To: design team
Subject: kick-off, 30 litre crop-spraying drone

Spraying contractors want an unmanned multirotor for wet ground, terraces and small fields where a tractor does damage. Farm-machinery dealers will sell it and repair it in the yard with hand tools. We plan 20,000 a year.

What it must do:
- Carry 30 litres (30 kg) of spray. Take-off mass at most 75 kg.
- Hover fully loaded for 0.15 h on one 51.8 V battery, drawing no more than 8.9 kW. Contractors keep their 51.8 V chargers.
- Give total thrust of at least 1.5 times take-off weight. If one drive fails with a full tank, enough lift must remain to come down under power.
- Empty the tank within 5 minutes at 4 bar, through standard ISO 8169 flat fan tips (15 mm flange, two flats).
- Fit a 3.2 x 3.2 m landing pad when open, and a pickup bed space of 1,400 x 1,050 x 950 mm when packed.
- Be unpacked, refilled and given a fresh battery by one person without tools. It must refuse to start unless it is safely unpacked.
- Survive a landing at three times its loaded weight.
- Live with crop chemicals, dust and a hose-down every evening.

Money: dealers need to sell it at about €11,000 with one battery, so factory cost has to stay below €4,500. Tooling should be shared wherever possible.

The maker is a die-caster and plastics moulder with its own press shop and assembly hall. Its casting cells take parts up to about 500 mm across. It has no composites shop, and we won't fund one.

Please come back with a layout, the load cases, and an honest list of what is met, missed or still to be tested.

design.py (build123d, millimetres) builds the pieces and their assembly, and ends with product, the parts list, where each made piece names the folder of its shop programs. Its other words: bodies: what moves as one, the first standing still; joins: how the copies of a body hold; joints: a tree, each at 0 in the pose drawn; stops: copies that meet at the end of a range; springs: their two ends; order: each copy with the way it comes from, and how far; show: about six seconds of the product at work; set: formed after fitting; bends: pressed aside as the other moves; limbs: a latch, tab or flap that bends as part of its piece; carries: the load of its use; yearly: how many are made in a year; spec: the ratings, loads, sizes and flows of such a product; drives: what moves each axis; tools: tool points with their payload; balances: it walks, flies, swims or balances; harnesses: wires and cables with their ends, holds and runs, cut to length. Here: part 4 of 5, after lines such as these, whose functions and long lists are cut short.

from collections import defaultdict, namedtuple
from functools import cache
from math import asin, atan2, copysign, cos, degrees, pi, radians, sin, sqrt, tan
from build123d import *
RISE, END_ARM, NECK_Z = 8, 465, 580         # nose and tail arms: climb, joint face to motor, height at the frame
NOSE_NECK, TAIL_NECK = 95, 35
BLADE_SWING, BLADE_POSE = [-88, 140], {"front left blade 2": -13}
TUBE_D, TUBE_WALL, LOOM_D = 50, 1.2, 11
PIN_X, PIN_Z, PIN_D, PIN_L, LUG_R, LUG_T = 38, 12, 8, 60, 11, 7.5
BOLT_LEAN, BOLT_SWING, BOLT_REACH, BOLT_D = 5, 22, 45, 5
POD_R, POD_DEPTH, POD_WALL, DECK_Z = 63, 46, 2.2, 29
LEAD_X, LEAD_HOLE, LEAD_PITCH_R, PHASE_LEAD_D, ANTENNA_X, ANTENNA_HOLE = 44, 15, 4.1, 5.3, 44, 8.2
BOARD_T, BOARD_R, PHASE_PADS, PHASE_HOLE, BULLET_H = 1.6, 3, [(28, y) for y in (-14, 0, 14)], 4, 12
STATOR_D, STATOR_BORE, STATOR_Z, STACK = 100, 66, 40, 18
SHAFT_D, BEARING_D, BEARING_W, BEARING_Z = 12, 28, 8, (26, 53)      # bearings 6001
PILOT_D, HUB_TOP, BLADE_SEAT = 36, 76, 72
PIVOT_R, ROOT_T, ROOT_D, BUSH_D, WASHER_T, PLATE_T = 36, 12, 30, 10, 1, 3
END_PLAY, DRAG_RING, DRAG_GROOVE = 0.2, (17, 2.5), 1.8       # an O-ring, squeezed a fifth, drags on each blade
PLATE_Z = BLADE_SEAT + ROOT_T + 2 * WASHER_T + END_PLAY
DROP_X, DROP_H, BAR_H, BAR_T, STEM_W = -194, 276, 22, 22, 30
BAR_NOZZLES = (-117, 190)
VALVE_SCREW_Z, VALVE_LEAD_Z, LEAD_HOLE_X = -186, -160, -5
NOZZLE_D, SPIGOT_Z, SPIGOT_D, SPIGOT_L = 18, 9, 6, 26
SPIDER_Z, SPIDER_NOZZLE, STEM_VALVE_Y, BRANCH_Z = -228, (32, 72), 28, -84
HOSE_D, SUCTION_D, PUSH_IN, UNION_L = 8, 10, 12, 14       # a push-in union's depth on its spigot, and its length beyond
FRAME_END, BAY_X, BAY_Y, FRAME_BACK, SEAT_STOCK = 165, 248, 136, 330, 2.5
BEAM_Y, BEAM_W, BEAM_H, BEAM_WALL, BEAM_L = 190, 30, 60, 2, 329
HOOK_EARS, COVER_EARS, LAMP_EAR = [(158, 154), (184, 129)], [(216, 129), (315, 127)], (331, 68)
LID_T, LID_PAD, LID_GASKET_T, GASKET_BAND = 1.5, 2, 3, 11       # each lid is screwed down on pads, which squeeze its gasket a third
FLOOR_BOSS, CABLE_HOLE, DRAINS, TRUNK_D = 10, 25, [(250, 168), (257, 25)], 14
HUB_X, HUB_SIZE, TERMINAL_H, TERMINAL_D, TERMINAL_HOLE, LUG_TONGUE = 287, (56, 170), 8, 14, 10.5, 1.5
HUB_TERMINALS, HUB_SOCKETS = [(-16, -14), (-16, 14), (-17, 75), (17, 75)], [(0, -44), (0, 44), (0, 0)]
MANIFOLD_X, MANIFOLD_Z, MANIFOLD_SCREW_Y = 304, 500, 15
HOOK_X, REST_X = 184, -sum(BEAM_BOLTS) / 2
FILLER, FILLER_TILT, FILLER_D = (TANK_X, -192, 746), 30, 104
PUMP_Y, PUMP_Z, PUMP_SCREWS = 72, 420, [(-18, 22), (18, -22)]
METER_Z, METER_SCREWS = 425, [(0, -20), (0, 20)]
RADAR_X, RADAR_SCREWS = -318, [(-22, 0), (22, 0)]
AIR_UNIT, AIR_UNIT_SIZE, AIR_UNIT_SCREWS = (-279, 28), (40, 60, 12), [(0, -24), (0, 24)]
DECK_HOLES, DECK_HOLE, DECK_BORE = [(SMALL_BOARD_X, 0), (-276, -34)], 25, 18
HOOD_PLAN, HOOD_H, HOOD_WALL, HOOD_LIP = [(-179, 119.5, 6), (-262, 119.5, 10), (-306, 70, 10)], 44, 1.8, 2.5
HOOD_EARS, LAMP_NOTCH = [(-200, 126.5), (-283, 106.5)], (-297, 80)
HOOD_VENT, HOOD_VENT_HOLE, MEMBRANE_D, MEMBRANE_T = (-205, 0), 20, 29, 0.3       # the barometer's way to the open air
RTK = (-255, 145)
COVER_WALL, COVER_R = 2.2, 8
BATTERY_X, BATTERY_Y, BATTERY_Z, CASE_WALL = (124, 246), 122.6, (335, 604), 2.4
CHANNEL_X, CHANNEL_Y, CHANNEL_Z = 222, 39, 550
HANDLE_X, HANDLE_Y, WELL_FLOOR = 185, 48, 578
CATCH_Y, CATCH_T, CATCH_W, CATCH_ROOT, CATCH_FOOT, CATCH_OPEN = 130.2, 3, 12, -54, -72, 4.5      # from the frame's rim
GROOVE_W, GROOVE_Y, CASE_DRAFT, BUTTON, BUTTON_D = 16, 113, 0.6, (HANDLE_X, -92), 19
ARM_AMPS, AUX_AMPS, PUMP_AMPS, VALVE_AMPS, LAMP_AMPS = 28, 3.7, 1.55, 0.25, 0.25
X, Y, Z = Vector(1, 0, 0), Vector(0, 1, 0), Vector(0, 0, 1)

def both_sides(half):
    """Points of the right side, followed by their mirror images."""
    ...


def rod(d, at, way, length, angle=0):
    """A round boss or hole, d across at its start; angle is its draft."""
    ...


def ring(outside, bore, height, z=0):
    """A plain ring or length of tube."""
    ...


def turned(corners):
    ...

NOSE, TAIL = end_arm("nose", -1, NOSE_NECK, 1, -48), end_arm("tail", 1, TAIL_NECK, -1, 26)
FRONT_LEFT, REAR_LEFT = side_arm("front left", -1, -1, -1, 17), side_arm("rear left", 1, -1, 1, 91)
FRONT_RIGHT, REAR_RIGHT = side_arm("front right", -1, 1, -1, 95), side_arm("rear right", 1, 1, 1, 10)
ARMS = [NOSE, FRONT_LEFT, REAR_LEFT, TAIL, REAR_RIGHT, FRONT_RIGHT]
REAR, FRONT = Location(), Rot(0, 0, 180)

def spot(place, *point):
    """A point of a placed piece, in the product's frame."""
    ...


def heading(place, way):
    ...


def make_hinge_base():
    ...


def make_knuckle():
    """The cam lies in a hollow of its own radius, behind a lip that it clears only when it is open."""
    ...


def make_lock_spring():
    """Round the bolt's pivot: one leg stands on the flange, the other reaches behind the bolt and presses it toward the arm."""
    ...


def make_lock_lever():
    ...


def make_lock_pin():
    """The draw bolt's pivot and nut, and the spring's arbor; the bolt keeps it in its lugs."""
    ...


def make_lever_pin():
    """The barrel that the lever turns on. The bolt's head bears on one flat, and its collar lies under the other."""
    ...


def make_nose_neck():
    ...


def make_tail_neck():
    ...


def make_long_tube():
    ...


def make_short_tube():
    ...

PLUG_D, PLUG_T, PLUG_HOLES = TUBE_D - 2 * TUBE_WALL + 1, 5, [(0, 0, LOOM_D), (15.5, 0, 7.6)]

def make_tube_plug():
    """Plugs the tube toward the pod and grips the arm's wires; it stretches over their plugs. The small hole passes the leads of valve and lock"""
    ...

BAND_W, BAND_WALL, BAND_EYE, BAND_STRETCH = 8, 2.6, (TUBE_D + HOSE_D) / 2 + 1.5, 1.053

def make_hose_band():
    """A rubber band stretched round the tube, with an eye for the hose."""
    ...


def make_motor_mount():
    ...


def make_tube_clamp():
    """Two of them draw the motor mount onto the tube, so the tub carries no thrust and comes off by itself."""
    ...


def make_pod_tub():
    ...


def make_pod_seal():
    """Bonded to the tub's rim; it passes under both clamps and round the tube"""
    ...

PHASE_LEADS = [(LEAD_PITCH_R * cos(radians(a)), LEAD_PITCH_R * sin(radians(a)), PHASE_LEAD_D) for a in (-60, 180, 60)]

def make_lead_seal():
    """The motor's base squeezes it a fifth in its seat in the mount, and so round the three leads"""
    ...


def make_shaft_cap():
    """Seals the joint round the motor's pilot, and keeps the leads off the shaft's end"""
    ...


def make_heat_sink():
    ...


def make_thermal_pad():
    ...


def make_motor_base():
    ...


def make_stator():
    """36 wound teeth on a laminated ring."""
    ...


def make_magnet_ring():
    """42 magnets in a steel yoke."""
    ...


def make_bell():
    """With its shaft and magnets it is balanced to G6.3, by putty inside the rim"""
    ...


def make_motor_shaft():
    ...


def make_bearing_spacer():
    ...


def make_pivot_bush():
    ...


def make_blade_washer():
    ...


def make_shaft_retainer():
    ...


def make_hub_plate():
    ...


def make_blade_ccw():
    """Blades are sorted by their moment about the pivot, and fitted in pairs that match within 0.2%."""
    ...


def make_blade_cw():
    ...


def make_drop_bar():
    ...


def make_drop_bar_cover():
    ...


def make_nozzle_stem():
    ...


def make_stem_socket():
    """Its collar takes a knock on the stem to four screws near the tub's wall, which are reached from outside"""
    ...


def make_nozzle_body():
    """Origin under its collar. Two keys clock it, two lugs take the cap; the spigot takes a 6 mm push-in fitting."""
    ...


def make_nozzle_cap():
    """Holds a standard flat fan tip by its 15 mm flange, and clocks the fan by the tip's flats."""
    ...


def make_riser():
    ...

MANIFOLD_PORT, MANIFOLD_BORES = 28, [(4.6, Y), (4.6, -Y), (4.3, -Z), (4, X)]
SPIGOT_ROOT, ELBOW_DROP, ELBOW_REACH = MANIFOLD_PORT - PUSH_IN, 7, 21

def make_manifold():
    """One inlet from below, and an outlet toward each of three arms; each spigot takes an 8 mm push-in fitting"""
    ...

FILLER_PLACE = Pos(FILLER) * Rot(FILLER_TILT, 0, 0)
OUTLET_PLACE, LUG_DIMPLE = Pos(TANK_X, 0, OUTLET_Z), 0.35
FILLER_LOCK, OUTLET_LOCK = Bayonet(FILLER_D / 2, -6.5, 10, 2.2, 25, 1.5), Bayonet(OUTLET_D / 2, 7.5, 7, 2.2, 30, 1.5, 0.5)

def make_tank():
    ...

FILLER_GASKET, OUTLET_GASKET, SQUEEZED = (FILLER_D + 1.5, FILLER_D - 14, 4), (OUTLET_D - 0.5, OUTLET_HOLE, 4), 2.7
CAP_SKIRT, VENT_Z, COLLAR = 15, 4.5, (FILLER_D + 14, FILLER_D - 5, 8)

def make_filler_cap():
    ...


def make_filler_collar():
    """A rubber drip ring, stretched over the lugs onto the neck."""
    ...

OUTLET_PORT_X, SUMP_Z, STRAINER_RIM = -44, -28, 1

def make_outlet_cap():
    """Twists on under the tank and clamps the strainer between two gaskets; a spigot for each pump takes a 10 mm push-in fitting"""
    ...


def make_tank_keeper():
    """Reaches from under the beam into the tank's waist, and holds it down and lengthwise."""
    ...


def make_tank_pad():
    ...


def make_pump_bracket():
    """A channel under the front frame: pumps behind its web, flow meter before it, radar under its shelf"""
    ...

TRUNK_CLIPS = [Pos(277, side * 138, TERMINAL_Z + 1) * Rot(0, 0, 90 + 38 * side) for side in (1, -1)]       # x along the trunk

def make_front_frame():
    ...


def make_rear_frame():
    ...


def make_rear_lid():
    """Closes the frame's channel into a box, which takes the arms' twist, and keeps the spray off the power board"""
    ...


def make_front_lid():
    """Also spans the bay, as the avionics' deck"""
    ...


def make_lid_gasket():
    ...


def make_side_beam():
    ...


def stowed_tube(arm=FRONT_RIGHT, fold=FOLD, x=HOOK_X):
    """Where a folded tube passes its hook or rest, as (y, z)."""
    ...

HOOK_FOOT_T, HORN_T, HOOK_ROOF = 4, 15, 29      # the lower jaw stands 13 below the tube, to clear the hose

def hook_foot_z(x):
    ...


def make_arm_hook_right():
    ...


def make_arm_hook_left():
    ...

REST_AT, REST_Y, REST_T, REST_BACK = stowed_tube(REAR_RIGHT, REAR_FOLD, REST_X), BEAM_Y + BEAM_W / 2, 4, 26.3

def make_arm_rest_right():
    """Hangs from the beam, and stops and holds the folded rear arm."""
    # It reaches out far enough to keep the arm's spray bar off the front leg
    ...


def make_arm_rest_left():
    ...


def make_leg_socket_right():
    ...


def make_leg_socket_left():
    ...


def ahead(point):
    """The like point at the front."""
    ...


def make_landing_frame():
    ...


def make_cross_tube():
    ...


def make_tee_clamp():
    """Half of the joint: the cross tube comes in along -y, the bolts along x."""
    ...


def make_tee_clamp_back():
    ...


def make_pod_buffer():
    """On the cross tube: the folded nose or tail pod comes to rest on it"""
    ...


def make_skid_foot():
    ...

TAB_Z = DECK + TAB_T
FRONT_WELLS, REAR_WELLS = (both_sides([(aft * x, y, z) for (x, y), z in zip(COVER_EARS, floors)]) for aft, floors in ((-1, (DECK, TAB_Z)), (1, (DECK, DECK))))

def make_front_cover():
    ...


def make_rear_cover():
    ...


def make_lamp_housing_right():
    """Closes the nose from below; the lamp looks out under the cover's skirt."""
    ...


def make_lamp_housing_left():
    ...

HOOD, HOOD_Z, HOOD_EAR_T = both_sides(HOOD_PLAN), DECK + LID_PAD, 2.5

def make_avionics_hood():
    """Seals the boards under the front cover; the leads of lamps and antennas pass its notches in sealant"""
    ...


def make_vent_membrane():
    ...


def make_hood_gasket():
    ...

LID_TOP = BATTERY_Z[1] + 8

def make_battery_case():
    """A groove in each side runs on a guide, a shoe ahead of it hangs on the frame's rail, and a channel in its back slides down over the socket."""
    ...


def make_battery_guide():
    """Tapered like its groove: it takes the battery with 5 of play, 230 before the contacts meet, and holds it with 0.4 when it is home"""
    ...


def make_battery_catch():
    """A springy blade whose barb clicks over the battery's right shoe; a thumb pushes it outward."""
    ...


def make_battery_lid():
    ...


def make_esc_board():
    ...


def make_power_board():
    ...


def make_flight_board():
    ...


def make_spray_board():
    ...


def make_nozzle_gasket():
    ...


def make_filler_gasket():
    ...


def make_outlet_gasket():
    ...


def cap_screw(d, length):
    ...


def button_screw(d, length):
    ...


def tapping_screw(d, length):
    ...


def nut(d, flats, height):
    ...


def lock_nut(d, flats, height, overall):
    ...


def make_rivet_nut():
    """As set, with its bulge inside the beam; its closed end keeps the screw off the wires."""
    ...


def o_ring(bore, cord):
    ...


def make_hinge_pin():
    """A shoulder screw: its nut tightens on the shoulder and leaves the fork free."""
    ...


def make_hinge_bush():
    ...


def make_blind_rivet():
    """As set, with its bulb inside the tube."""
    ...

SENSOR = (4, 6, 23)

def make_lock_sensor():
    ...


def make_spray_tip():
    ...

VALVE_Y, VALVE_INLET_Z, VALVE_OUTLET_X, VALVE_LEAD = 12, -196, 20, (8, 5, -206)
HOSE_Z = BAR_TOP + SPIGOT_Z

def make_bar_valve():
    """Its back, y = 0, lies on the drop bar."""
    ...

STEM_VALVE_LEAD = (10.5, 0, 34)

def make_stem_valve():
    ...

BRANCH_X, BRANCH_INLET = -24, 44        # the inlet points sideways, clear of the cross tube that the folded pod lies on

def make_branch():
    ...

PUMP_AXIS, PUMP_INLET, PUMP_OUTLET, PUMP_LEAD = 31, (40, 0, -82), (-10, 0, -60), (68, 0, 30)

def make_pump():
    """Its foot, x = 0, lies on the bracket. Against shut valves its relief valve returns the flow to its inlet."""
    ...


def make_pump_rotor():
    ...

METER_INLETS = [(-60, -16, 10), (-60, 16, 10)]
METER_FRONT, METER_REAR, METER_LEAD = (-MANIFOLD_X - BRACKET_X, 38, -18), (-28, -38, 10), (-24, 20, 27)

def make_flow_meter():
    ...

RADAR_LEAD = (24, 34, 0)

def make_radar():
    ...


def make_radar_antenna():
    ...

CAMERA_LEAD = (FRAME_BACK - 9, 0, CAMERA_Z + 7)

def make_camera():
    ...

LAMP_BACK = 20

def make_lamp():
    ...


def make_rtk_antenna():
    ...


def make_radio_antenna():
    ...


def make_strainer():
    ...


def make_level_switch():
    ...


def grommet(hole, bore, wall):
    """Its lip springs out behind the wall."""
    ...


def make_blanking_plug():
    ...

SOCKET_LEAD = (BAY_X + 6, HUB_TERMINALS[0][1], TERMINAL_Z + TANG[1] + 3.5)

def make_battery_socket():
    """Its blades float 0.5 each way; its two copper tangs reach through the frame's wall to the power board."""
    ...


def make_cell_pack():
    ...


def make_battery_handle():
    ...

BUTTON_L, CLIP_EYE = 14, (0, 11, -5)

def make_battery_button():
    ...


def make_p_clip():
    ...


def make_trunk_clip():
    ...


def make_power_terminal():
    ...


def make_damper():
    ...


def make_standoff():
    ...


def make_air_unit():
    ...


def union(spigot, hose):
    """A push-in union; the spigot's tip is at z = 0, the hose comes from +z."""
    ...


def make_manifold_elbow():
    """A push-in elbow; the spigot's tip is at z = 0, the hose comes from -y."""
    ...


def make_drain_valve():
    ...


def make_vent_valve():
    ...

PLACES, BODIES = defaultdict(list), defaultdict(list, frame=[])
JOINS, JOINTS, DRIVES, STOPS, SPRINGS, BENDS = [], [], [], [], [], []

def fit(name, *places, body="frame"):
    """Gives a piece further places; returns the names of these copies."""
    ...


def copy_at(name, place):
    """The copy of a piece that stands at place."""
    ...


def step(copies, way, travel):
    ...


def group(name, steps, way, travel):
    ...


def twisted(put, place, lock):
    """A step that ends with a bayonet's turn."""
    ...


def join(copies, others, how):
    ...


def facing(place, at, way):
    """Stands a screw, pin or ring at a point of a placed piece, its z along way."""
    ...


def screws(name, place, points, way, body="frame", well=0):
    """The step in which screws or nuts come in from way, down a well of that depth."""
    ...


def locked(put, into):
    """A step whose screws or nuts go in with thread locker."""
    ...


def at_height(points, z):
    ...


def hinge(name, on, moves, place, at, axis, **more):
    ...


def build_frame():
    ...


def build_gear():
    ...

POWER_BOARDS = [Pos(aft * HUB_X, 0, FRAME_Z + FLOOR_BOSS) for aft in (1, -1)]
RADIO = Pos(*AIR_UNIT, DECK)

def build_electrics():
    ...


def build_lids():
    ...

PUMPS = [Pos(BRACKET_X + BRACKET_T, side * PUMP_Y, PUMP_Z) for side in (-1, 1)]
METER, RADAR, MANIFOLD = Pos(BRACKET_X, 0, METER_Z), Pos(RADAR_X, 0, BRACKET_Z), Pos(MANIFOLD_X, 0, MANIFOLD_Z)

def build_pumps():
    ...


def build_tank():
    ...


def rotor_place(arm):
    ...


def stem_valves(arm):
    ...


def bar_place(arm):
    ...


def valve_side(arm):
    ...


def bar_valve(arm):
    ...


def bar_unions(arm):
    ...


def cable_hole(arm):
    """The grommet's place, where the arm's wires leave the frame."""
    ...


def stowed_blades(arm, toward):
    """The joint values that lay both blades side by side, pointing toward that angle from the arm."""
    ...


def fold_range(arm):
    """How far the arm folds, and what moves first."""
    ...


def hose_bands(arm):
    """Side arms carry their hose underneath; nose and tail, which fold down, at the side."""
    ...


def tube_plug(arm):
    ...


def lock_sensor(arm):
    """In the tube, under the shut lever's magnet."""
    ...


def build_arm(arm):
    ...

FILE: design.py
def build_propeller(arm):
    turning, up, rotor = rotor_place(arm), heading(arm.pod, Z), arm.name + " rotor"
    pivots = [turning * Rot(0, 0, turn) * Pos(PIVOT_R, 0, BLADE_SEAT) for turn in (0, 180)]
    lower, upper = (fit("Blade washer", *(p * Pos(0, 0, z) for p in pivots), body=rotor) for z in (0, WASHER_T + ROOT_T + END_PLAY))
    blades, rings = [], []
    for k, pivot in enumerate(pivots):
        name = f"{arm.name} blade {k + 1}"
        pose = BLADE_POSE.get(name, 0)
        blades += fit("Blade CCW" if arm.spin > 0 else "Blade CW", pivot * Pos(0, 0, WASHER_T + ROOT_T / 2) * Rot(0, 0, pose), body=name)
        rings += fit("Drag ring", pivot * Pos(0, 0, WASHER_T + ROOT_T + (END_PLAY - DRAG_GROOVE) / 2), body=name)
        hinge(name, rotor, name, pivot, (0, 0, WASHER_T + ROOT_T / 2), Z, range=sorted(a * arm.spin - pose for a in BLADE_SWING),
              holds_by=[rings[k], upper[k]])
    return [step(fit("Pivot bush", *pivots, body=rotor), up, 20), step(lower, up, 20), step(blades, up, 30), step(rings, up, 10), step(upper, up, 10),
            step(fit("Hub plate", turning * Pos(0, 0, PLATE_Z), body=rotor), up, 10),
            locked(screws("Button screw M6x25", turning, [(x, 0, PLATE_Z + PLATE_T) for x in (-PIVOT_R, PIVOT_R)], Z, rotor), [copy_at("Bell", turning)])]


def build_covers():
    hooks, jaws = fit("Arm hook left", REAR) + fit("Arm hook right", REAR), [(HOOK_X, *stowed_tube()), (REST_X, *REST_AT)]
    bumpers = fit("Hook bumper", *(Pos(x, side * (y + 9), z + HOOK_ROOF + 0.05) for x, y, z in jaws for side in (-1, 1)))      # the folded tube clicks past it
    join(bumpers, [*hooks, "Arm rest left-1", "Arm rest right-1"], "glue")
    BENDS.extend([bumper, copy_at("Long tube", arm.pod)] for bumper, arm in zip(bumpers, (FRONT_LEFT, FRONT_RIGHT, REAR_LEFT, REAR_RIGHT)))
    hood, membrane = fit("Avionics hood", REAR), fit("Vent membrane", Pos(*HOOD_VENT, HOOD_Z + HOOD_H))
    join(membrane, hood, "glue")
    steps = [step(hooks, Z, 20), step(bumpers, -Z, 10),
             screws("Cap screw M4x12", REAR, [(x, y, hook_foot_z(x)) for x, y in both_sides(HOOK_EARS)], Z),
             step(hood, Z, 60), step(membrane, Z, 10), screws("Cap screw M4x10", REAR, at_height(both_sides(HOOD_EARS), HOOD_Z + HOOD_EAR_T), Z)]
    for name, wells in (("Rear cover", REAR_WELLS), ("Front cover", FRONT_WELLS)):
        steps += [step(fit(name, REAR), Z, 130), screws("Cap screw M4x12", REAR, [(x, y, z + COVER_WALL) for x, y, z in wells], Z, well=55)]
    return steps


def build_battery_and_cap():
    case, cells, lid = (fit(name, REAR, body="battery") for name in ("Battery case", "Cell pack", "Battery lid"))
    join(cells, case, "glue"), join(lid, case, "weld")
    button = fit("Battery button", Pos(*BUTTON, LID_TOP), body="battery")
    join(button, lid, "glue")
    top = [{"put": lid}, step(button, Z, 20), step(fit("Battery handle", Pos(HANDLE_X, 0, WELL_FLOOR + CASE_WALL), body="battery"), Z, 40),
           screws("Button screw M4x10", REAR, both_sides([(HANDLE_X, HANDLE_Y, WELL_FLOOR)]), -Z, "battery")]
    JOINTS.append({"name": "battery", "type": "slide", "on": "frame", "moves": "battery", "at": [CHANNEL_X, 0, CHANNEL_Z], "axis": Z, "range": [0, 290],
                   "comes_out": True, "after": {"battery catch": CATCH_OPEN}, "holds_by": "hand"})
    cap, vent = fit("Filler cap", FILLER_PLACE, body="filler cap"), fit("Vent valve", FILLER_PLACE * Pos(0, 0, VENT_Z), body="filler cap")
    gasket, axis = fit("Filler gasket", FILLER_PLACE * Pos(0, 0, SQUEEZED - FILLER_GASKET[2]), body="filler cap"), heading(FILLER_PLACE, Z)
    join(vent, cap, "snap"), join(gasket, cap, "press")
    # Shut, the squeezed gasket holds the bayonet; a hand holds the cap only once it is turned free
    JOINTS.append({"name": "filler cap", "type": "turn-slide", "on": "frame", "moves": "filler cap", "at": FILLER, "axis": axis, "comes_out": True,
                   "range": {"turn": [0, FILLER_LOCK.angle], "slide": [0, 60]}, "after": {"filler cap.turn": FILLER_LOCK.angle}, "holds_by": "hand"})
    built, put = group("cap", [{"put": cap}, step(vent, axis, 12), step(gasket, -axis, 20)], axis, 20)
    return [*group("battery", [{"put": case}, step(cells, Z, 280), *group("battery top", top, Z, 40)], Z, 300),
            built, twisted(put, FILLER_PLACE, FILLER_LOCK)]


ORDER = [*build_frame(), *build_gear(), *build_electrics(), *build_pumps(), *(s for arm in ARMS for s in build_arm(arm)), *build_lids(), *build_tank(),
         *build_covers(), *(s for arm in ARMS for s in build_propeller(arm)), *build_battery_and_cap()]
JOINTS.sort(key=lambda j: (j["on"] != "frame", j["on"].endswith("rotor")))


# ---------------------------------------------------------------- wires and hoses
# VBAT, 51.8 V, 172 A in a hover and 417 A for seconds: the pack, through its 500 A switch and 500 A fuse, and the socket's tangs feed the rear power board;
#   the trunk in the right beam feeds the front one. Each gives three ESC boards 28 A, 70 A for seconds (80 A fuse, XT90, AWG10).
#   These find their rotors from phase voltages and currents, read their arm's lock, and take their orders over CAN, or else over the BACKUP line.
# AUX, 51.8 V, 3.7 A behind a 7 A fuse: the spray board, which feeds both pumps and reads the flow meter and the level switch.
# FLIGHT, 51.8 V, 0.2 A behind a 2 A fuse: the flight board's own converter; a converter of the spray board stands by behind a diode.
# +12V, 1 A from each ESC board: its valves. From the flight board: the radio and its cameras, fused. From the spray board: lamps and flow meter,
#   each fused, and 1 A more for the radar. +3V3, made on each board: its logic.
# The button on the battery and the remote control stop the drives; they don't start until all six locks are shut.

HARNESSES = []
POWER, SIGNAL, FEED = "AWG10 silicone ", "AWG26 silicone ", "AWG22 silicone "
PHASE_LOOPS = [(145, (22, -18, 0), (-2, -24, -10)), (150, (20, 0, -2), (-4, 0, -12)), (145, (22, 18, 0), (-2, 24, -10))]      # long enough to plug in with the pod open
CAN_PAIR, BACKUP = [("CANH", "yellow", 0.03), ("CANL", "green", 0.03)], [("BACKUP", "white", 0.01)]


def plug(board, ref, **more):
    return {"board": board, "ref": ref, "keyed": "label", **more}


def port(on, by, place, at, out, **more):
    return {"on": on, "by": by, "at": spot(place, at), "out": heading(place, out), **more}


def hold(place, at, along, **kind):
    return {"at": spot(place, at), "along": heading(place, along), **kind}


def led(place, *points):
    return [spot(place, point) for point in points]


def cores(a, b, size, nets):
    """Wires pin to pin. nets: name, colour, amps."""
    return [[net, f"{a}.{k}", f"{b}.{k}", size + colour, amps] for k, (net, colour, amps) in enumerate(nets, 1)]


def supply(net, amps):
    return [(net, "red", amps), ("GND", "black", amps)]


def harness(name, after, ends, runs, **more):
    HARNESSES.append({"name": name.capitalize(), "after": after, "ends": ends, "runs": runs, **more})


def lead(name, after, a, way, b, size, nets, cover="twisted", **more):
    run = ["a", *way, "b"]
    harness(name, after, {"a": a, "b": b}, [{"via": run, "cover": cover} if cover else run], wires=cores("a", "b", size, nets), **more)


def coax(a, b):
    return {"kind": "coax 1.13", "d": 1.13, "from": a, "to": b, "amps": 0.02}


def bus(a, b):
    """The CAN pair and the backup line, twisted and screened."""
    return {"kind": "3x0.14 screened twisted robot cable", "d": 3, "from": a, "to": b,
            "cores": [[net, str(k), str(k), colour, amps] for k, (net, colour, amps) in enumerate(CAN_PAIR + BACKUP, 1)]}


def hose(name, after, a, way, b, d=HOSE_D, colour="black", **more):
    harness(name + " hose", after, {"a": a, "b": b}, [["a", *way, "b"]],
            cables=[{"kind": f"{colour} PU hose {d}x{0.75 * d:.0f}", "d": d, "from": "a", "to": "b"}], **more)


def home(arm):
    """The place of the arm's end frame."""
    return REAR if arm.joint.position.X > 0 else FRONT


def radio_port(by, x, y, **more):
    return port("Air unit-1", by, RADIO, (x, y, AIR_UNIT_SIZE[2]), Z, keyed="label", after="@avionics", **more)


def through_deck(hole, angle, r):
    """A lead's hold, in the sealant that fills a deck grommet."""
    return hold(PLACES["Deck grommet"][hole] * Rot(0, 0, angle), (r, 0, -0.5), Z, by="glue", on=f"Deck grommet-{hole + 1}", after="@avionics")


def wire_arm(arm):
    place, side, pod, fitted = home(arm), arm.side, arm.pod, f"@{arm.name} arm"
    board, esc, open_pod = copy_at("Power board", arm.joint), copy_at("ESC board", pod), f"@{arm.name} motor"
    socket, bung = int(pod.position.Y > 0) if side else 2, copy_at("Tube plug", tube_plug(arm))
    ends = {"power": plug(board, f"J{5 + socket}", after=fitted), "bus": plug(board, f"J{8 + socket}", after=fitted), "esc": plug(esc, "J1"), "orders": plug(esc, "J2")}
    holds = {"seal": hold(cable_hole(arm), (0, 0, -2.5), Z, by=copy_at("Arm grommet", cable_hole(arm)), after=fitted),
             "mouth": hold(tube_plug(arm), (0, 0, PLUG_T / 2), Z, by=bung)}
    runs = [{"via": ["seal", arm.length - 9 + (0 if side else NOSE_NECK if arm is NOSE else TAIL_NECK), "mouth"], "cover": "braid"},
            ["mouth", 100, spot(pod, -40, -8, 14), "esc"], ["mouth", 120, spot(pod, -40, 16, 8), "orders"]]
    if side:
        holds["fork"] = hold(place, (276, side * 108, 574), Y * side)
        runs += [["power", 77, "fork"], ["bus", 90, "fork"], {"via": ["fork", 104, *led(place, (262, side * 141, 570), (236, side * 158, 564)), "seal"], "cover": "braid"}]
    else:
        runs += [["power", 52, "seal"], ["bus", 70, "seal"]]
    cables = [bus("bus", "orders")]
    if arm in (FRONT_LEFT, FRONT_RIGHT):
        ends |= {"radio": radio_port("U.FL", 12 * side, -24, exit=-Y), "aerial": port(copy_at("Radio antenna", pod), "lead", pod, (ANTENNA_X, 0, 9 - POD_DEPTH), Z)}
        holds["deck"] = through_deck(1, 110 - 10 * side, 7.8)
        runs += [["mouth", 200, *led(pod, (-30, -28, 0), (34, -24, -6)), "aerial"], ["radio", 39, "deck", 130 - 30 * side, spot(place, 285, side * 70, 586), "fork"]]
        cables.append(coax("radio", "aerial"))
    harness(arm.name + " arm", open_pod, ends, runs, holds=holds, cables=cables, wires=cores("power", "esc", POWER, supply(f"ARM{socket + 1}>VBAT", ARM_AMPS)[::-1]))
    for k, (phase, (x, y, d)) in enumerate(zip("UVW", PHASE_LEADS)):
        lead(f"{arm.name} phase {phase}", open_pod, port(copy_at("Stator", pod), "lead", pod, (LEAD_X + x, y, STATOR_Z - 3.5), -Z),
             [PHASE_LOOPS[k][0], *led(pod, *PHASE_LOOPS[k][1:])], plug(esc, f"J{3 + k}", by="bullet", amps=100, mm2=6), POWER, [("PHASE_" + phase, "black", 38)], cover=None)
    sealed = [hold(tube_plug(arm), (PLUG_HOLES[1][0], y, PLUG_T / 2), Z, by="glue", on=bung) for y in (2, -2)]
    sensor = lock_sensor(arm)
    lead(arm.name + " lock sensor", open_pod, port(copy_at("Lock sensor", sensor), "lead", sensor, (SENSOR[0] / 2, 0, SENSOR[2]), Z),
         [arm.length - 200, "bung", 130, spot(pod, -25, 18, 0)], plug(esc, "J8"), SIGNAL, [("LOCKED", "blue", 0.01), ("GND", "black", 0.01)], holds={"bung": sealed[0]})
    nets = [[("+12V", "red", VALVE_AMPS), (f"VALVE{k}", "black", VALVE_AMPS)] for k in (1, 2)]
    if side:
        bar, valve, side = bar_place(arm), copy_at("Bar valve", bar_valve(arm)), valve_side(arm)
        way = [60, spot(bar, side * 8, side * 19, -175), "seal", 260, *led(bar, (-3, 0, -140), (LEAD_HOLE_X, 0, -25), (20, 0, -17)), "bung", 140, spot(pod, -22, -30, -4)]
        seal = hold(bar, (0, side * (BAR_T / 2 - 1), VALVE_LEAD_Z - 2.7), Y, by="glue", on=copy_at("Drop bar cover" if side > 0 else "Drop bar", bar))
        lead(arm.name + " valve", valve, port(valve, "lead", bar_valve(arm), VALVE_LEAD, Z), way, plug(esc, "J6"), SIGNAL, nets[0], "sleeve", holds={"seal": seal, "bung": sealed[1]})
        return
    for k, valve in enumerate(stem_valves(arm)):
        y = 2.7 - 5.4 * k
        lead(f"{arm.name} valve {k + 1}", esc,
             port(copy_at("Stem valve", valve), "M5 3", pod, (STEM_VALVE_LEAD[0], copysign(STEM_VALVE_Y, y), SPIDER_Z + STEM_VALVE_LEAD[2]), X, keyed="label"),
             [165, spot(pod, 52, 8 * y, -165), "seal", 100, *led(pod, (38, -24 + y, -14), (14, -22 + y, -12))], plug(esc, f"J{6 + k}"), SIGNAL, nets[k], "sleeve",
             holds={"seal": hold(pod, (ANTENNA_X, y, 1 - POD_DEPTH), Z, by="glue", on=copy_at("Pod tub", pod))})


def plumb_arm(arm):
    place, side, pod = home(arm), arm.side, arm.pod
    pin, way = copy_at("Hinge pin", arm.joint), Y * side if side else X
    ties = {name: hold(band, (BAND_EYE, 0, 0), Z, by=copy_at("Hose band", band)) for name, band in zip(("root", "tip"), hose_bands(arm))}
    outlet = facing(place * MANIFOLD, way * MANIFOLD_PORT, way)
    source = port(copy_at("Manifold union", outlet), "fitting", outlet, Z * UNION_L, Z)
    if not side:
        hose(arm.name, pin, source, [290 if arm is NOSE else 260, spot(place, 385, 26, 506), spot(pod, 20 - END_ARM, 50, -40), "root", 116, "tip", 262,
                                     *led(pod, (-130, 56, -14), (-52, 80, -58))],
             port(copy_at("Branch", pod), "fitting", pod, (BRANCH_X, BRANCH_INLET, BRANCH_Z), Y), holds=ties)
        return
    valve = copy_at("Bar valve", bar_valve(arm))
    hose(arm.name, pin, source, [386, *led(place, (300, side * 120, 498), (262, side * 200, 490), (240, side * 262, 500)), "root", 286, "tip", 261,
                                 *led(bar_place(arm), (-70, valve_side(arm) * 10, -50), (-15, valve_side(arm) * 21, -125))],
         port(valve, "fitting", bar_valve(arm), (0, VALVE_Y, VALVE_INLET_Z), Z), colour="white", holds=ties)
    for name, x, nozzle in zip(("inner", "outer"), BAR_NOZZLES, bar_unions(arm)):
        out = X * copysign(1, x * valve_side(arm))
        hose(f"{arm.name} {name} nozzle", valve, port(valve, "fitting", bar_valve(arm), out * VALVE_OUTLET_X + (0, VALVE_Y, HOSE_Z), out),
             [abs(x) - VALVE_OUTLET_X - SPIGOT_L - UNION_L + 7], port(copy_at("Nozzle union", nozzle), "fitting", nozzle, Z * UNION_L, Z), colour="white")


def plumb_body():
    for k, (name, side) in enumerate((("left", -1), ("right", 1))):
        pump = f"Pump-{k + 1}"
        hose(name + " suction", "@tank", port(f"Suction union-{k + 1}", "fitting", PLACES["Suction union"][k], Z * UNION_L, Z),
             [195, Vector(-180, side * 55, 282)], port(pump, "fitting", PUMPS[k], PUMP_INLET, -Z), d=12)
        hose(name + " pressure", pump, port(pump, "fitting", PUMPS[k], PUMP_OUTLET, -X), [200, Vector(-325, side * 70, 363), Vector(-368, side * 44, 398)],
             port("Flow meter-1", "fitting", METER, METER_INLETS[k], -X))
    inlets = [port(f"Manifold elbow-{k + 1}", "fitting", place, (0, -ELBOW_REACH, -ELBOW_DROP), -Y) for k, place in enumerate(PLACES["Manifold elbow"])]
    hose("front main", "@pump set", port("Flow meter-1", "fitting", METER, METER_FRONT, Y), [155, Vector(-MANIFOLD_X, 88, 436)], inlets[1])
    hose("rear main", "Tank keeper-2", port("Flow meter-1", "fitting", METER, METER_REAR, -Y),
         [335, *led(REAR, (-280, -110, 442), (-225, -138, 465), (-172, -164, 494)), "fore", 65, "middle", 65, "aft", 365,
          *led(REAR, (120, -174, 518), (200, -152, 480), (288, -125, 466))],
         inlets[0], holds={name: hold(clip, CLIP_EYE, X, by=copy_at("P-clip", clip)) for name, clip in zip(("fore", "middle", "aft"), PLACES["P-clip"])})


def wire_body():
    rear, front, flight, spray = "Power board-1", "Power board-2", "Flight board-1", "Spray board-1"
    ends, holds, wires = {}, {}, []
    for k, (net, colour, amps) in enumerate(supply("VBAT", 3 * ARM_AMPS + AUX_AMPS)):
        for name, aft, board in zip(("rear", "front"), (1, -1), POWER_BOARDS):
            stud = board * Pos(*HUB_TERMINALS[2 + k], BOARD_T)
            out = Vector(aft * (HUB_X + 4) - stud.position.X, 50).normalized()
            ends[f"{name} {colour}"] = port(copy_at("Power terminal", stud), "ring M8", stud, Z * TERMINAL_H, out, row=Z, amps=300, mm2=16)
        wires.append([net, f"rear {colour}.1", f"front {colour}.1", "16 mm2 silicone " + colour, amps])
    for k, (name, aft, place) in enumerate((("rear", 1, REAR), ("front", -1, FRONT))):
        holds[name + " clip"] = hold(place * TRUNK_CLIPS[k], (0, 0, 0), X, by=f"Trunk clip-{k + 1}")
        holds[name + " tongue"] = hold(REAR, (aft * (FRAME_END - 5), BEAM_Y - 1.5, 566), X, by="glue", on=f"{name.title()} frame-1")
    wing = [Vector(240, 160, 539), Vector(200, 184, 556)]
    harness("trunk", "Trunk clip-2", ends, [*([end, 60, end.split()[0] + " clip"] for end in ends),
                                            {"via": ["rear clip", 140, *wing, "rear tongue", 2 * (FRAME_END - 5), "front tongue", 140, *map(ahead, wing[::-1]), "front clip"], "cover": "braid"}],
            holds=holds, wires=wires)
    lead("battery bus", "Trunk clip-2", port("Battery socket-1", "lead", REAR, SOCKET_LEAD, X), [85, Vector(272, -20, 556)], plug(rear, "J12"), SIGNAL, CAN_PAIR)
    lead("battery button", "Cell pack-1", port("Battery button-1", "JST GH 4", REAR, (*BUTTON, LID_TOP - BUTTON_L), -Z, row=X), [80, Vector(160, BUTTON[1] - 15, 583)],
         port("Cell pack-1", "lead", REAR, (140, BUTTON[1] + 15, WELL_FLOOR - 5), Z), SIGNAL, supply("+3V3", 0.03) + [("BUTTON", "white", 0.01), ("GAUGE", "blue", 0.01)])
    video = [supply("+12V", 0.08) + [(f"VIDEO{k}", "white", 0.01)] for k in (1, 2)]
    wing = [(255, -152, 536), (205, -184, 550), (172, -190, 564), (100, -190, 564)]
    harness("link", "Trunk clip-2", {"rear": plug(rear, "J11"), "front": plug(front, "J11"),
                                     "camera": port("Camera-1", "lead", REAR, CAMERA_LEAD, -X), "video": radio_port("JST GH 3", -12, -8, row=X)},
            [["rear", 54, "aft"], ["camera", 135, "aft"], {"via": ["aft", 690, *led(REAR, *wing), *(ahead(Vector(p)) for p in wing[::-1]), "fore"], "cover": "braid"},
             ["fore", 54, "front"], ["fore", 105, "deck", 70, "video"]],
            holds={name: hold(REAR, (x, -112, 562), Y) for name, x in (("aft", 282), ("fore", -293))} | {"deck": through_deck(1, 155, 7)},
            wires=cores("camera", "video", SIGNAL, video[1]), cables=[bus("rear", "front")])
    risers = [("front camera", port("Camera-2", "lead", FRONT, CAMERA_LEAD, -X), [95, "deck", 95], radio_port("JST GH 3", -12, 4, row=X), SIGNAL, video[0]),
              ("flight supply", plug(front, "J14"), [80, "deck", 65], plug(flight, "J2", after="@avionics"), SIGNAL, supply("FLIGHT>VBAT", 0.2) + BACKUP),
              ("spray supply", plug(front, "J13"), [70, "deck", 175, Vector(-252, 30, 640)], plug(spray, "J1", after="@avionics"), "AWG18 silicone ", supply("AUX>VBAT", AUX_AMPS)[::-1]),
              ("spray bus", plug(front, "J12"), [80, "deck", 155, Vector(-250, 30, 626)], plug(spray, "J2", after="@avionics"), SIGNAL, CAN_PAIR)]
    for (name, below, way, above, size, nets), angle in zip(risers, (195, 265, 325, 230)):
        lead(name, "Trunk clip-2", below, way, above, size, nets, holds={"deck": through_deck(1, angle, 6.6)})
    lead("flight bus", spray, plug(spray, "J3"), [80, Vector(-238, 0, 628)], plug(flight, "J1"), SIGNAL, supply("+12V_SPARE", 0.7) + CAN_PAIR)
    lead("radio", "@avionics", plug(flight, "J3"), [105, Vector(-254, -20, 634)], radio_port("JST GH 4", 10, 0, row=X), SIGNAL,
         supply("RADIO", 0.5) + [("LINK_RX", "white", 0.01), ("LINK_TX", "blue", 0.01)])
    for k, (name, side) in enumerate((("left", -1), ("right", 1))):
        notches = [hold(REAR, at, along, by="glue", on="Hood gasket-1") for at, along in (((LAMP_NOTCH[0], side * LAMP_NOTCH[1], HOOD_Z + 2.5), X), ((RTK[0], side * 120, HOOD_Z + 1.6), Y))]
        lead(name + " lamp", "@right lamp", port(f"Lamp-{k + 1}", "lead", PLACES["Lamp"][k], (0, 0, -LAMP_BACK), -Z),
             [135, Vector(-335, side * 88, TAB_Z + 3), "notch", 130 - 50 * side, Vector(-262, 10 + side * 60, 642 - 7 * (side + 1))], plug(spray, f"J{9 + k}"),
             SIGNAL, [(f"LAMP{k + 1}", "red", LAMP_AMPS), ("LAMPS", "black", LAMP_AMPS)], holds={"notch": notches[0]})
        way = [55, Vector(-250, -104, 612)] if side < 0 else [275, Vector(-245, 100, 640), Vector(-196, 0, 636), Vector(-200, -70, 622)]
        harness(name + " satellite antenna", spray, {"a": port(f"RTK antenna-{2 - k}", "lead", REAR, (RTK[0], side * (RTK[1] - 16), HOOD_Z + 1.6), Y * -side),
                                                     "b": plug(flight, f"J{4 + k}", exit=Y)}, [["a", 9, "notch", *way, "b"]], cables=[coax("a", "b")], holds={"notch": notches[1]})
    units = [("left pump", port("Pump-1", "lead", PUMPS[0], PUMP_LEAD, Z), [180], FEED, supply("PUMP1", PUMP_AMPS) + [("SPEED1", "white", 0.01)]),
             ("right pump", port("Pump-2", "lead", PUMPS[1], PUMP_LEAD, Z), [180], FEED, supply("PUMP2", PUMP_AMPS) + [("SPEED2", "white", 0.01)]),
             ("radar", port("Radar-1", "lead", RADAR, RADAR_LEAD, Z), [315, Vector(-280, 42, 358), Vector(-258, 44, 357), Vector(-232, 25, 400)],
              SIGNAL, supply("+12V_RADAR", 1) + CAN_PAIR),
             ("flow meter", port("Flow meter-1", "lead", METER, METER_LEAD, Z), [180, Vector(-261, 24, 482)],
              SIGNAL, supply("METER", 0.08) + [("FLOW1", "white", 0.01), ("FLOW2", "blue", 0.01)]),
             ("level switch", port("Level switch-1", "lead", OUTLET_PLACE, (0, 0, SUMP_Z - 8), -Z),
              [478, Vector(-50, 0, 252), Vector(-150, 0, 300), Vector(-190, 0, 400)], SIGNAL,
              [("LEVEL", "white", 0.01), ("GND", "black", 0.01)])]
    for k, ((name, unit_end, way, size, nets), angle) in enumerate(zip(units, (234, 18, 162, 90, 306))):
        seal = through_deck(0, angle, 6.8) | {"after": "@tank"}
        lead(name, "@tank", unit_end, [*way, "seal", 80 if size == FEED else 60], plug(spray, f"J{4 + k}"), size, nets, cover="sleeve", holds={"seal": seal})


wire_body()
plumb_body()
for each in ARMS:
    wire_arm(each)
    plumb_arm(each)


def placed(name, piece):
    return [place * piece for place in PLACES[name]]


if __name__ == "__main__":
    assembly = Compound(children=[
        *placed("Rear frame", make_rear_frame()),  # Rear frame
        *placed("Front frame", make_front_frame()),  # Front frame
        *placed("Rear lid", make_rear_lid()),  # Rear lid
        *placed("Front lid", make_front_lid()),  # Front lid
        *placed("Lid gasket", make_lid_gasket()),  # Lid gasket
        *placed("Side beam", make_side_beam()),  # Side beam
        *placed("Landing frame", make_landing_frame()),  # Landing frame
        *placed("Skid foot", make_skid_foot()),  # Skid foot
        *placed("Tee clamp", make_tee_clamp()),  # Tee clamp
        *placed("Tee clamp back", make_tee_clamp_back()),  # Tee clamp back
        *placed("Leg socket right", make_leg_socket_right()),  # Leg socket right
        *placed("Leg socket left", make_leg_socket_left()),  # Leg socket left
        *placed("Cross tube", make_cross_tube()),  # Cross tube
        *placed("Pod buffer", make_pod_buffer()),  # Pod buffer
        *placed("Arm hook left", make_arm_hook_left()),  # Arm hook left
        *placed("Arm hook right", make_arm_hook_right()),  # Arm hook right
        *placed("Arm rest left", make_arm_rest_left()),  # Arm rest left
        *placed("Arm rest right", make_arm_rest_right()),  # Arm rest right
        *placed("Nose neck", make_nose_neck()),  # Nose neck
        *placed("Tail neck", make_tail_neck()),  # Tail neck
        *placed("Hinge base", make_hinge_base()),  # Hinge base
        *placed("Knuckle", make_knuckle()),  # Knuckle
        *placed("Lock lever", make_lock_lever()),  # Lock lever
        *placed("Lock spring", make_lock_spring()),  # Lock spring
        *placed("Lock pin", make_lock_pin()),  # Lock pin
        *placed("Lever pin", make_lever_pin()),  # Lever pin
        *placed("Long tube", make_long_tube()),  # Long tube
        *placed("Short tube", make_short_tube()),  # Short tube
        *placed("Tube plug", make_tube_plug()),  # Tube plug
        *placed("Hose band", make_hose_band()),  # Hose band
        *placed("Motor mount", make_motor_mount()),  # Motor mount
        *placed("Tube clamp", make_tube_clamp()),  # Tube clamp
        *placed("Pod tub", make_pod_tub()),  # Pod tub
        *placed("Pod seal", make_pod_seal()),  # Pod seal
        *placed("Lead seal", make_lead_seal()),  # Lead seal
        *placed("Shaft cap", make_shaft_cap()),  # Shaft cap

        *placed("Heat sink", make_heat_sink()),  # Heat sink
        *placed("Thermal pad", make_thermal_pad()),  # Thermal pad
        *placed("Motor base", make_motor_base()),  # Motor base
        *placed("Bell", make_bell()),  # Bell
        *placed("Motor shaft", make_motor_shaft()),  # Motor shaft
        *placed("Bearing spacer", make_bearing_spacer()),  # Bearing spacer
        *placed("Shaft retainer", make_shaft_retainer()),  # Shaft retainer
        *placed("Pivot bush", make_pivot_bush()),  # Pivot bush
        *placed("Blade washer", make_blade_washer()),  # Blade washer
        *placed("Blade CCW", make_blade_ccw()),  # Blade CCW
        *placed("Blade CW", make_blade_cw()),  # Blade CW
        *placed("Hub plate", make_hub_plate()),  # Hub plate
        *placed("Drop bar", make_drop_bar()),  # Drop bar
        *placed("Drop bar cover", make_drop_bar_cover()),  # Drop bar cover
        *placed("Nozzle stem", make_nozzle_stem()),  # Nozzle stem
        *placed("Stem socket", make_stem_socket()),  # Stem socket
        *placed("Nozzle body", make_nozzle_body()),  # Nozzle body
        *placed("Nozzle gasket", make_nozzle_gasket()),  # Nozzle gasket
        *placed("Nozzle cap", make_nozzle_cap()),  # Nozzle cap
        *placed("Riser", make_riser()),  # Riser
        *placed("Manifold", make_manifold()),  # Manifold
        *placed("Tank", make_tank()),  # Tank
        *placed("Filler cap", make_filler_cap()),  # Filler cap
        *placed("Filler gasket", make_filler_gasket()),  # Filler gasket
        *placed("Filler collar", make_filler_collar()),  # Filler collar
        *placed("Outlet cap", make_outlet_cap()),  # Outlet cap
        *placed("Outlet gasket", make_outlet_gasket()),  # Outlet gasket
        *placed("Tank pad", make_tank_pad()),  # Tank pad
        *placed("Tank keeper", make_tank_keeper()),  # Tank keeper
        *placed("Pump bracket", make_pump_bracket()),  # Pump bracket
        *placed("Front cover", make_front_cover()),  # Front cover
        *placed("Rear cover", make_rear_cover()),  # Rear cover
        *placed("Lamp housing left", make_lamp_housing_left()),  # Lamp housing left
        *placed("Lamp housing right", make_lamp_housing_right()),  # Lamp housing right
        *placed("Avionics hood", make_avionics_hood()),  # Avionics hood
        *placed("Hood gasket", make_hood_gasket()),  # Hood gasket
        *placed("Battery case", make_battery_case()),  # Battery case
        *placed("Battery lid", make_battery_lid()),  # Battery lid
        *placed("Battery catch", make_battery_catch()),  # Battery catch
        *placed("Battery guide", make_battery_guide()),  # Battery guide
        *placed("ESC board", make_esc_board()),  # ESC board
        *placed("Power board", make_power_board()),  # Power board
        *placed("Flight board", make_flight_board()),  # Flight board
        *placed("Spray board", make_spray_board()),  # Spray board
        *placed("Stator", make_stator()),  # Stator
        *placed("Magnet ring", make_magnet_ring()),  # Magnet ring
        *placed("Bearing outer ring", ring(BEARING_D, 17.3, BEARING_W)),  # Bearing outer ring
        *placed("Bearing inner ring", ring(17.1, SHAFT_D, BEARING_W)),  # Bearing inner ring
        *placed("Spray tip", make_spray_tip()),  # Spray tip
        *placed("Bar valve", make_bar_valve()),  # Bar valve
        *placed("Stem valve", make_stem_valve()),  # Stem valve
        *placed("Branch", make_branch()),  # Branch
        *placed("Pump", make_pump()),  # Pump
        *placed("Pump rotor", make_pump_rotor()),  # Pump rotor
        *placed("Flow meter", make_flow_meter()),  # Flow meter
        *placed("Radar", make_radar()),  # Radar
        *placed("Radar antenna", make_radar_antenna()),  # Radar antenna
        *placed("Camera", make_camera()),  # Camera
        *placed("Lamp", make_lamp()),  # Lamp
        *placed("RTK antenna", make_rtk_antenna()),  # RTK antenna
        *placed("Radio antenna", make_radio_antenna()),  # Radio antenna
        *placed("Air unit", make_air_unit()),  # Air unit
        *placed("Strainer", make_strainer()),  # Strainer
        *placed("Level switch", make_level_switch()),  # Level switch
        *placed("P-clip", make_p_clip()),  # P-clip
        *placed("Trunk clip", make_trunk_clip()),  # Trunk clip
        *placed("Vent valve", make_vent_valve()),  # Vent valve
        *placed("Drain valve", make_drain_valve()),  # Drain valve
        *placed("Vent membrane", make_vent_membrane()),  # Vent membrane
        *placed("Blanking plug", make_blanking_plug()),  # Blanking plug
        *placed("Arm grommet", grommet(CABLE_HOLE, LOOM_D, 7.5)),  # Arm grommet
        *placed("Deck grommet", grommet(DECK_HOLE, DECK_BORE, LID_T)),  # Deck grommet
        *placed("Battery socket", make_battery_socket()),  # Battery socket
        *placed("Power terminal", make_power_terminal()),  # Power terminal
        *placed("Cell pack", make_cell_pack()),  # Cell pack
        *placed("Battery button", make_battery_button()),  # Battery button
        *placed("Battery handle", make_battery_handle()),  # Battery handle
        *placed("Nozzle union", union(SPIGOT_D, HOSE_D)),  # Nozzle union
        *placed("Suction union", union(SUCTION_D, 12)),  # Suction union
        *placed("Manifold union", union(HOSE_D, HOSE_D)),  # Manifold union
        *placed("Manifold elbow", make_manifold_elbow()),  # Manifold elbow
        *placed("Hinge pin", make_hinge_pin()),  # Hinge pin
        *placed("Hinge bush", make_hinge_bush()),  # Hinge bush
        *placed("Blind rivet", make_blind_rivet()),  # Blind rivet
        *placed("Lock magnet", rod(6, (0, 0, 0), Z, 3)),  # Lock magnet
        *placed("Lock sensor", make_lock_sensor()),  # Lock sensor
        *placed("Drag ring", o_ring(*DRAG_RING)),  # Drag ring
        *placed("Hook bumper", turned([(0, 0), (4, 0), (3.35, -5), (0, -5)])),  # Hook bumper
        *placed("Rivet nut", make_rivet_nut()),  # Rivet nut
        *placed("Damper", make_damper()),  # Damper
        *placed("Standoff", make_standoff()),  # Standoff
        *placed("Clinch nut", turned([(2, -0.9), (2.7, -0.9), (2.7, 0), (3.95, 0), (3.95, 2), (2, 2)])),  # Clinch nut
        *placed("Lock nut M3", lock_nut(3, 5.5, 2.4, 4)),  # Lock nut M3
        *placed("Lock nut M4", lock_nut(4, 7, 3.2, 5)),  # Lock nut M4
        *placed("Lock nut M5", lock_nut(5, 8, 4.7, 6.2)),  # Lock nut M5
        *placed("Lock nut M6", lock_nut(6, 10, 5.2, 7)),  # Lock nut M6
        *placed("Thin nut M5", nut(5, 8, 2.7)),  # Thin nut M5
        *placed("Thin nut M8", nut(8, 13, 4)),  # Thin nut M8
        *placed("Button screw M3x5", button_screw(3, 5)),  # Button screw M3x5
        *placed("Button screw M3x8", button_screw(3, 8)),  # Button screw M3x8
        *placed("Button screw M3x12", button_screw(3, 12)),  # Button screw M3x12
        *placed("Button screw M4x10", button_screw(4, 10)),  # Button screw M4x10
        *placed("Button screw M5x8", button_screw(5, 8)),  # Button screw M5x8
        *placed("Button screw M5x12", button_screw(5, 12)),  # Button screw M5x12
        *placed("Button screw M5x35", button_screw(5, 35)),  # Button screw M5x35
        *placed("Button screw M5x40", button_screw(5, 40)),  # Button screw M5x40
        *placed("Button screw M6x25", button_screw(6, 25)),  # Button screw M6x25
        *placed("Button screw M8x12", button_screw(8, 12)),  # Button screw M8x12
        *placed("Cap screw M4x8", cap_screw(4, 8)),  # Cap screw M4x8
        *placed("Cap screw M4x10", cap_screw(4, 10)),  # Cap screw M4x10
        *placed("Cap screw M4x12", cap_screw(4, 12)),  # Cap screw M4x12
        *placed("Cap screw M4x16", cap_screw(4, 16)),  # Cap screw M4x16
        *placed("Cap screw M5x10", cap_screw(5, 10)),  # Cap screw M5x10
        *placed("Cap screw M5x12", cap_screw(5, 12)),  # Cap screw M5x12
        *placed("Cap screw M5x50", cap_screw(5, 50)),  # Cap screw M5x50
        *placed("Cap screw M5x55", cap_screw(5, 55)),  # Cap screw M5x55
        *placed("Cap screw M5x110", cap_screw(5, 110)),  # Cap screw M5x110
        *placed("Cap screw M6x12", cap_screw(6, 12)),  # Cap screw M6x12
        *placed("Tapping screw 2.2x6.5", tapping_screw(2.2, 6.5)),  # Tapping screw 2.2x6.5
        *placed("Tapping screw 3.5x13", tapping_screw(3.5, 13)),  # Tapping screw 3.5x13
    ])


def thread(male, d, pitch, at, way, length):
    return {"male": male, "d": d, "pitch": pitch, "from": Vector(at), "to": Vector(at) + way * length}


def made(folder, material, finish, *threads):
    return {"folder": folder, "material": material, "finish": finish} | ({"threads": threads} if threads else {})


def stainless(name):
    return {"bought": name, "material": "stainless steel 304", "finish": "stainless steel"}


def unit(name, finish, grams, *threads):
    return {"bought": name, "finish": finish, "grams": grams} | ({"threads": threads} if threads else {})


MOTOR = "frameless outrunner motor 100 x 18, 36N42P, 77 rpm/V, 52 V 3600 W peak"
PUMP = "plunger pump 4 L/min with 5 bar bypass relief valve, brushless motor 52 V 80 W and driver"
RADAR_UNIT = "rotating 24 GHz radar 12 V 12 W with motor"
ROTORS, LOCKS = ([f"{arm.name} {joint}" for arm in ARMS] for joint in ("rotor", "lock"))


def running(turns):
    return {joint: 360 * turns for joint in [*ROTORS, "left pump", "right pump", "radar"]}


def folded(*arms):
    return {arm.name + " fold": fold_range(arm)["range"][1] for arm in arms}


STOWED = {joint: value for arm in ARMS for joint, value in fold_range(arm)["after"].items() if "fold" not in joint}
SHOW = [{"move": running(1), "seconds": 1}, {"move": running(6), "seconds": 3, "steady": True, "light": True},
        {"move": {joint: STOWED[joint] + 360 * 7 for joint in ROTORS}, "seconds": 1},
        {"move": {joint: value for joint, value in STOWED.items() if joint not in ROTORS + LOCKS}, "seconds": 1},
        {"move": dict.fromkeys(LOCKS, BOLT_SWING), "seconds": 0.5},
        {"move": folded(NOSE, TAIL, REAR_LEFT, REAR_RIGHT), "seconds": 1.5}, {"move": folded(FRONT_LEFT, FRONT_RIGHT), "seconds": 1.5},
        {"move": {arm.name + " rotor": stowed_blades(arm, -172 * arm.side)[arm.name + " rotor"] + 360 * 7 for arm in (REAR_LEFT, REAR_RIGHT)}, "seconds": 0.5}]


product = {
    "name": "Six-rotor crop spraying drone, 30 litres",
    "yearly": 20000,
    "pieces": {
        "Rear frame": made("rear_frame", "aluminium A380", "#26272a paint"),
        "Front frame": made("front_frame", "aluminium A380", "#26272a paint"),
        "Rear lid": made("rear_lid", "aluminium 5052-H32", "#26272a paint"),
        "Front lid": made("front_lid", "aluminium 5052-H32", "#26272a paint"),
        "Lid gasket": made("lid_gasket", "foam", "black rubber"),
        "Side beam": made("side_beam", "aluminium 6061-T6", "#26272a paint"),
        "Landing frame": made("landing_frame", "aluminium 6061-T6", "#26272a paint"),
        "Skid foot": made("skid_foot", "rubber EPDM", "black rubber"),
        "Tee clamp": made("tee_clamp", "PA6-GF30", "#232427 plastic"),
        "Tee clamp back": made("tee_clamp_back", "PA6-GF30", "#232427 plastic"),
        "Leg socket right": made("leg_socket_right", "aluminium A380", "#26272a paint"),
        "Leg socket left": made("leg_socket_left", "aluminium A380", "#26272a paint"),
        "Cross tube": made("cross_tube", "aluminium 6061-T6", "#26272a paint"),
        "Pod buffer": made("pod_buffer", "rubber EPDM", "black rubber"),
        "Arm hook left": made("arm_hook_left", "PA6-GF30", "#232427 plastic"),
        "Arm hook right": made("arm_hook_right", "PA6-GF30", "#232427 plastic"),
        "Arm rest left": made("arm_rest_left", "PA6-GF30", "#232427 plastic"),
        "Arm rest right": made("arm_rest_right", "PA6-GF30", "#232427 plastic"),
        "Nose neck": made("nose_neck", "aluminium 6063-T6", "#26272a paint"),
        "Tail neck": made("tail_neck", "aluminium 6063-T6", "#26272a paint"),
        "Hinge base": made("hinge_base", "aluminium A380", "#26272a paint"),
        "Knuckle": made("knuckle", "aluminium A380", "#26272a paint"),
        "Lock lever": made("lock_lever", "aluminium A380", "#26272a paint"),
        "Lock spring": made("lock_spring", "stainless spring steel 301", "stainless steel"),
        "Lock pin": made("lock_pin", "stainless steel 304", "stainless steel"),
        "Lever pin": made("lever_pin", "stainless steel 303", "stainless steel"),
        "Long tube": made("long_tube", "aluminium 7075-T6", "#303136 paint"),
        "Short tube": made("short_tube", "aluminium 7075-T6", "#303136 paint"),
        "Tube plug": made("tube_plug", "rubber EPDM", "black rubber"),
        "Hose band": made("hose_band", "rubber EPDM", "black rubber"),
        "Motor mount": made("motor_mount", "aluminium A380", "#26272a paint"),
        "Tube clamp": made("tube_clamp", "aluminium A380", "#26272a paint"),
        "Pod tub": made("pod_tub", "PA6-GF30", "#232427 plastic"),
        "Pod seal": made("pod_seal", "rubber EPDM", "black rubber"),
        "Lead seal": made("lead_seal", "rubber EPDM", "black rubber"),
        "Shaft cap": made("shaft_cap", "PC-ABS V0", "#232427 plastic"),
        "Heat sink": made("heat_sink", "aluminium 6063-T6", "#45403e paint"),
        "Thermal pad": made("thermal_pad", "silicone", "grey rubber"),
        "Motor base": made("motor_base", "aluminium A380", "#26272a paint"),
        "Bell": made("bell", "aluminium A380", "#26272a paint"),
        "Motor shaft": made("motor_shaft", "stainless steel 420", "stainless steel"),
        "Bearing spacer": made("bearing_spacer", "aluminium 6061-T6", "aluminium"),
        "Shaft retainer": made("shaft_retainer", "stainless steel 304", "stainless steel"),
        "Pivot bush": made("pivot_bush", "stainless steel 304", "stainless steel"),
        "Blade washer": made("blade_washer", "acetal (POM)", "white plastic"),
        "Blade CCW": made("blade_ccw", "PA6-GF30", "#8d919c plastic"),
        "Blade CW": made("blade_cw", "PA6-GF30", "#8d919c plastic"),
        "Hub plate": made("hub_plate", "aluminium 6061-T6", "#55575c paint"),
        "Drop bar": made("drop_bar", "PA6-GF30", "#232427 plastic"),
        "Drop bar cover": made("drop_bar_cover", "PA6-GF30", "#232427 plastic"),
        "Nozzle stem": made("nozzle_stem", "PA6-GF30", "#232427 plastic"),
        "Stem socket": made("stem_socket", "PA6-GF30", "#232427 plastic"),
        "Nozzle body": made("nozzle_body", "PP-GF30", "#232427 plastic"),
        "Nozzle gasket": made("nozzle_gasket", "rubber EPDM", "black rubber"),
        "Nozzle cap": made("nozzle_cap", "PP-GF30", "#e2481f plastic"),
        "Riser": made("riser", "HDPE", "#ece6d2 plastic"),
        "Manifold": made("manifold", "PP-GF30", "#232427 plastic"),
        "Tank": made("tank", "HDPE", "#ecebe6 plastic"),
        "Filler cap": made("filler_cap", "PP", "#e3d6c0 plastic"),
        "Filler gasket": made("filler_gasket", "foam", "black rubber"),
        "Filler collar": made("filler_collar", "rubber EPDM", "black rubber"),
        "Outlet cap": made("outlet_cap", "PP", "#232427 plastic"),
        "Outlet gasket": made("outlet_gasket", "foam", "black rubber"),
        "Tank pad": made("tank_pad", "rubber EPDM", "black rubber"),
        "Tank keeper": made("tank_keeper", "aluminium 5052-H32", "#26272a paint"),
        "Pump bracket": made("pump_bracket", "aluminium 5052-H32", "#26272a paint"),
        "Front cover": made("front_cover", "ASA", "#a9afb6 plastic"),
        "Rear cover": made("rear_cover", "ASA", "#a9afb6 plastic"),
        "Lamp housing left": made("lamp_housing_left", "ASA", "#232427 plastic"),
        "Lamp housing right": made("lamp_housing_right", "ASA", "#232427 plastic"),
        "Avionics hood": made("avionics_hood", "PC-ABS V0", "#232427 plastic"),
        "Hood gasket": made("hood_gasket", "foam", "black rubber"),
        "Battery case": made("battery_case", "PC-ABS V0", "#44474d plastic"),
        "Battery lid": made("battery_lid", "PC-ABS V0", "#5a5e66 plastic"),
        "Battery catch": made("battery_catch", "PA6-GF30", "#232427 plastic"),
        "Battery guide": made("battery_guide", "PA6-GF30", "#232427 plastic"),
        "ESC board": made("esc_board", "FR4", "green plastic"),
        "Power board": made("power_board", "FR4", "green plastic"),
        "Flight board": made("flight_board", "FR4", "green plastic"),
        "Spray board": made("spray_board", "FR4", "green plastic"),
        "Stator": unit(MOTOR, "copper", 370),
        "Magnet ring": unit(MOTOR, "#1f2023 paint", 170),
        "Bearing outer ring": {"bought": "BEARING 6001"},
        "Bearing inner ring": {"bought": "BEARING 6001"},
        "Spray tip": unit("flat fan spray tip 110-01, 0.45 L/min at 4 bar", "#f08a24 plastic", 2),
        "Bar valve": unit("solenoid valve 12 V 3 W, 8 mm push-in, tee outlet", "black plastic", 55),
        "Stem valve": unit("solenoid valve 12 V 3 W, M5 socket, 8 mm push-in, twin 6 mm outlet", "black plastic", 55, thread(False, 4, 0.7, (0, 0, 0), Z, 6.6)),
        "Branch": unit("push-in branch 3 x 8 mm", "black plastic", 16),
        "Pump": unit(PUMP, "black plastic", 520, *(thread(False, 4, 0.7, (0, y, z), X, 10) for y, z in PUMP_SCREWS)),
        "Pump rotor": unit(PUMP, "dark grey paint", 90),
        "Flow meter": unit("two-channel electromagnetic flow meter 12 V 1 W, 0.25 to 20 L/min", "black plastic", 170,
                           *(thread(False, 4, 0.7, (0, y, z), -X, 10) for y, z in METER_SCREWS)),
        "Radar": unit(RADAR_UNIT, "dark grey plastic", 330, *(thread(False, 4, 0.7, (x, y, 0), -Z, 10) for x, y in RADAR_SCREWS)),
        "Radar antenna": unit(RADAR_UNIT, "green plastic", 110),
        "Camera": unit("sealed FPV camera 12 V 1 W", "#a9afb6 plastic", 45),
        "Lamp": unit("sealed LED spotlight 12 V 3 W", "aluminium", 30),
        "RTK antenna": unit("helical GNSS antenna", "black plastic", 25, thread(False, 4, 0.7, (0, 0, 0), Z, 9)),
        "Radio antenna": unit("2.4 GHz rod antenna", "black plastic", 12, thread(True, 8, 1.25, (0, 0, 0), Z, 9)),
        "Air unit": unit("2.4 GHz video and control radio 12 V 4 W, two camera inputs, two antennas", "aluminium", 45,
                         *(thread(False, 3, 0.5, (*at, 0), Z, 8) for at in AIR_UNIT_SCREWS)),
        "Strainer": unit("stainless mesh strainer, 100 mesh", "stainless steel", 10),
        "Level switch": unit("float level switch 0.5 A with seal", "white plastic", 10, thread(True, 8, 1.25, (0, 0, 0), -Z, 11)),
        "P-clip": unit("nylon P-clip 8 mm", "black plastic", 1),
        "Trunk clip": unit("nylon P-clip 14 mm", "black plastic", 1),
        "Vent valve": unit("duckbill and umbrella vent valve, in at 5 mbar, out at 30 mbar", "#e3d6c0 plastic", 1) | {"material": "silicone"},
        "Drain valve": unit("umbrella drain valve", "black rubber", 1) | {"material": "rubber EPDM"},
        "Vent membrane": unit("self-adhesive ePTFE vent membrane 29 x 20, IP67, 10 L/min at 70 mbar", "white plastic", 0.2),
        "Blanking plug": unit("blanking grommet 8", "black rubber", 1) | {"material": "rubber EPDM"},
        "Arm grommet": unit("split cable grommet 25 x 11", "black rubber", 4) | {"material": "rubber EPDM"},
        "Deck grommet": unit("cable grommet 25 x 18", "black rubber", 2) | {"material": "rubber EPDM"},
        "Battery socket": unit("anti-spark floating blade socket 60 V 300 A, 500 A peak, with signal contacts", "black plastic", 160),
        "Power terminal": unit("tinned brass solder-in terminal M8, 300 A", "brass", 8, thread(False, 8, 1.25, (0, 0, TERMINAL_H), -Z, TERMINAL_H + 2)),
        "Cell pack": unit("lithium polymer pack 14S 51.8 V 29 Ah with CAN protection board, thermistor, 500 A switch and 500 A fuse", "aluminium", 9300),
        "Battery button": unit("sealed push button 19 mm with LED charge gauge, 3.3 V 0.1 W", "black plastic", 8),
        "Battery handle": unit("bow handle 96 mm", "black plastic", 30, *(thread(False, 4, 0.7, (0, y, 0), Z, 10) for y in (-HANDLE_Y, HANDLE_Y))),
        "Nozzle union": unit("push-in reducing union 8 to 6 mm", "black plastic", 4),
        "Suction union": unit("push-in reducing union 12 to 10 mm", "black plastic", 8),
        "Manifold union": unit("push-in union 8 mm, 10 bar", "black plastic", 5),
        "Manifold elbow": unit("push-in elbow 8 mm, 10 bar", "black plastic", 7),
        "Hinge pin": unit("stainless shoulder screw ISO 7379 8 x 60, M6", "stainless steel", 31, thread(True, 6, 1, (0, 0, -PIN_L), -Z, 11)),
        "Hinge bush": unit("flanged PTFE-lined bronze bush 8 x 10 x 7.5", "bronze", 2),
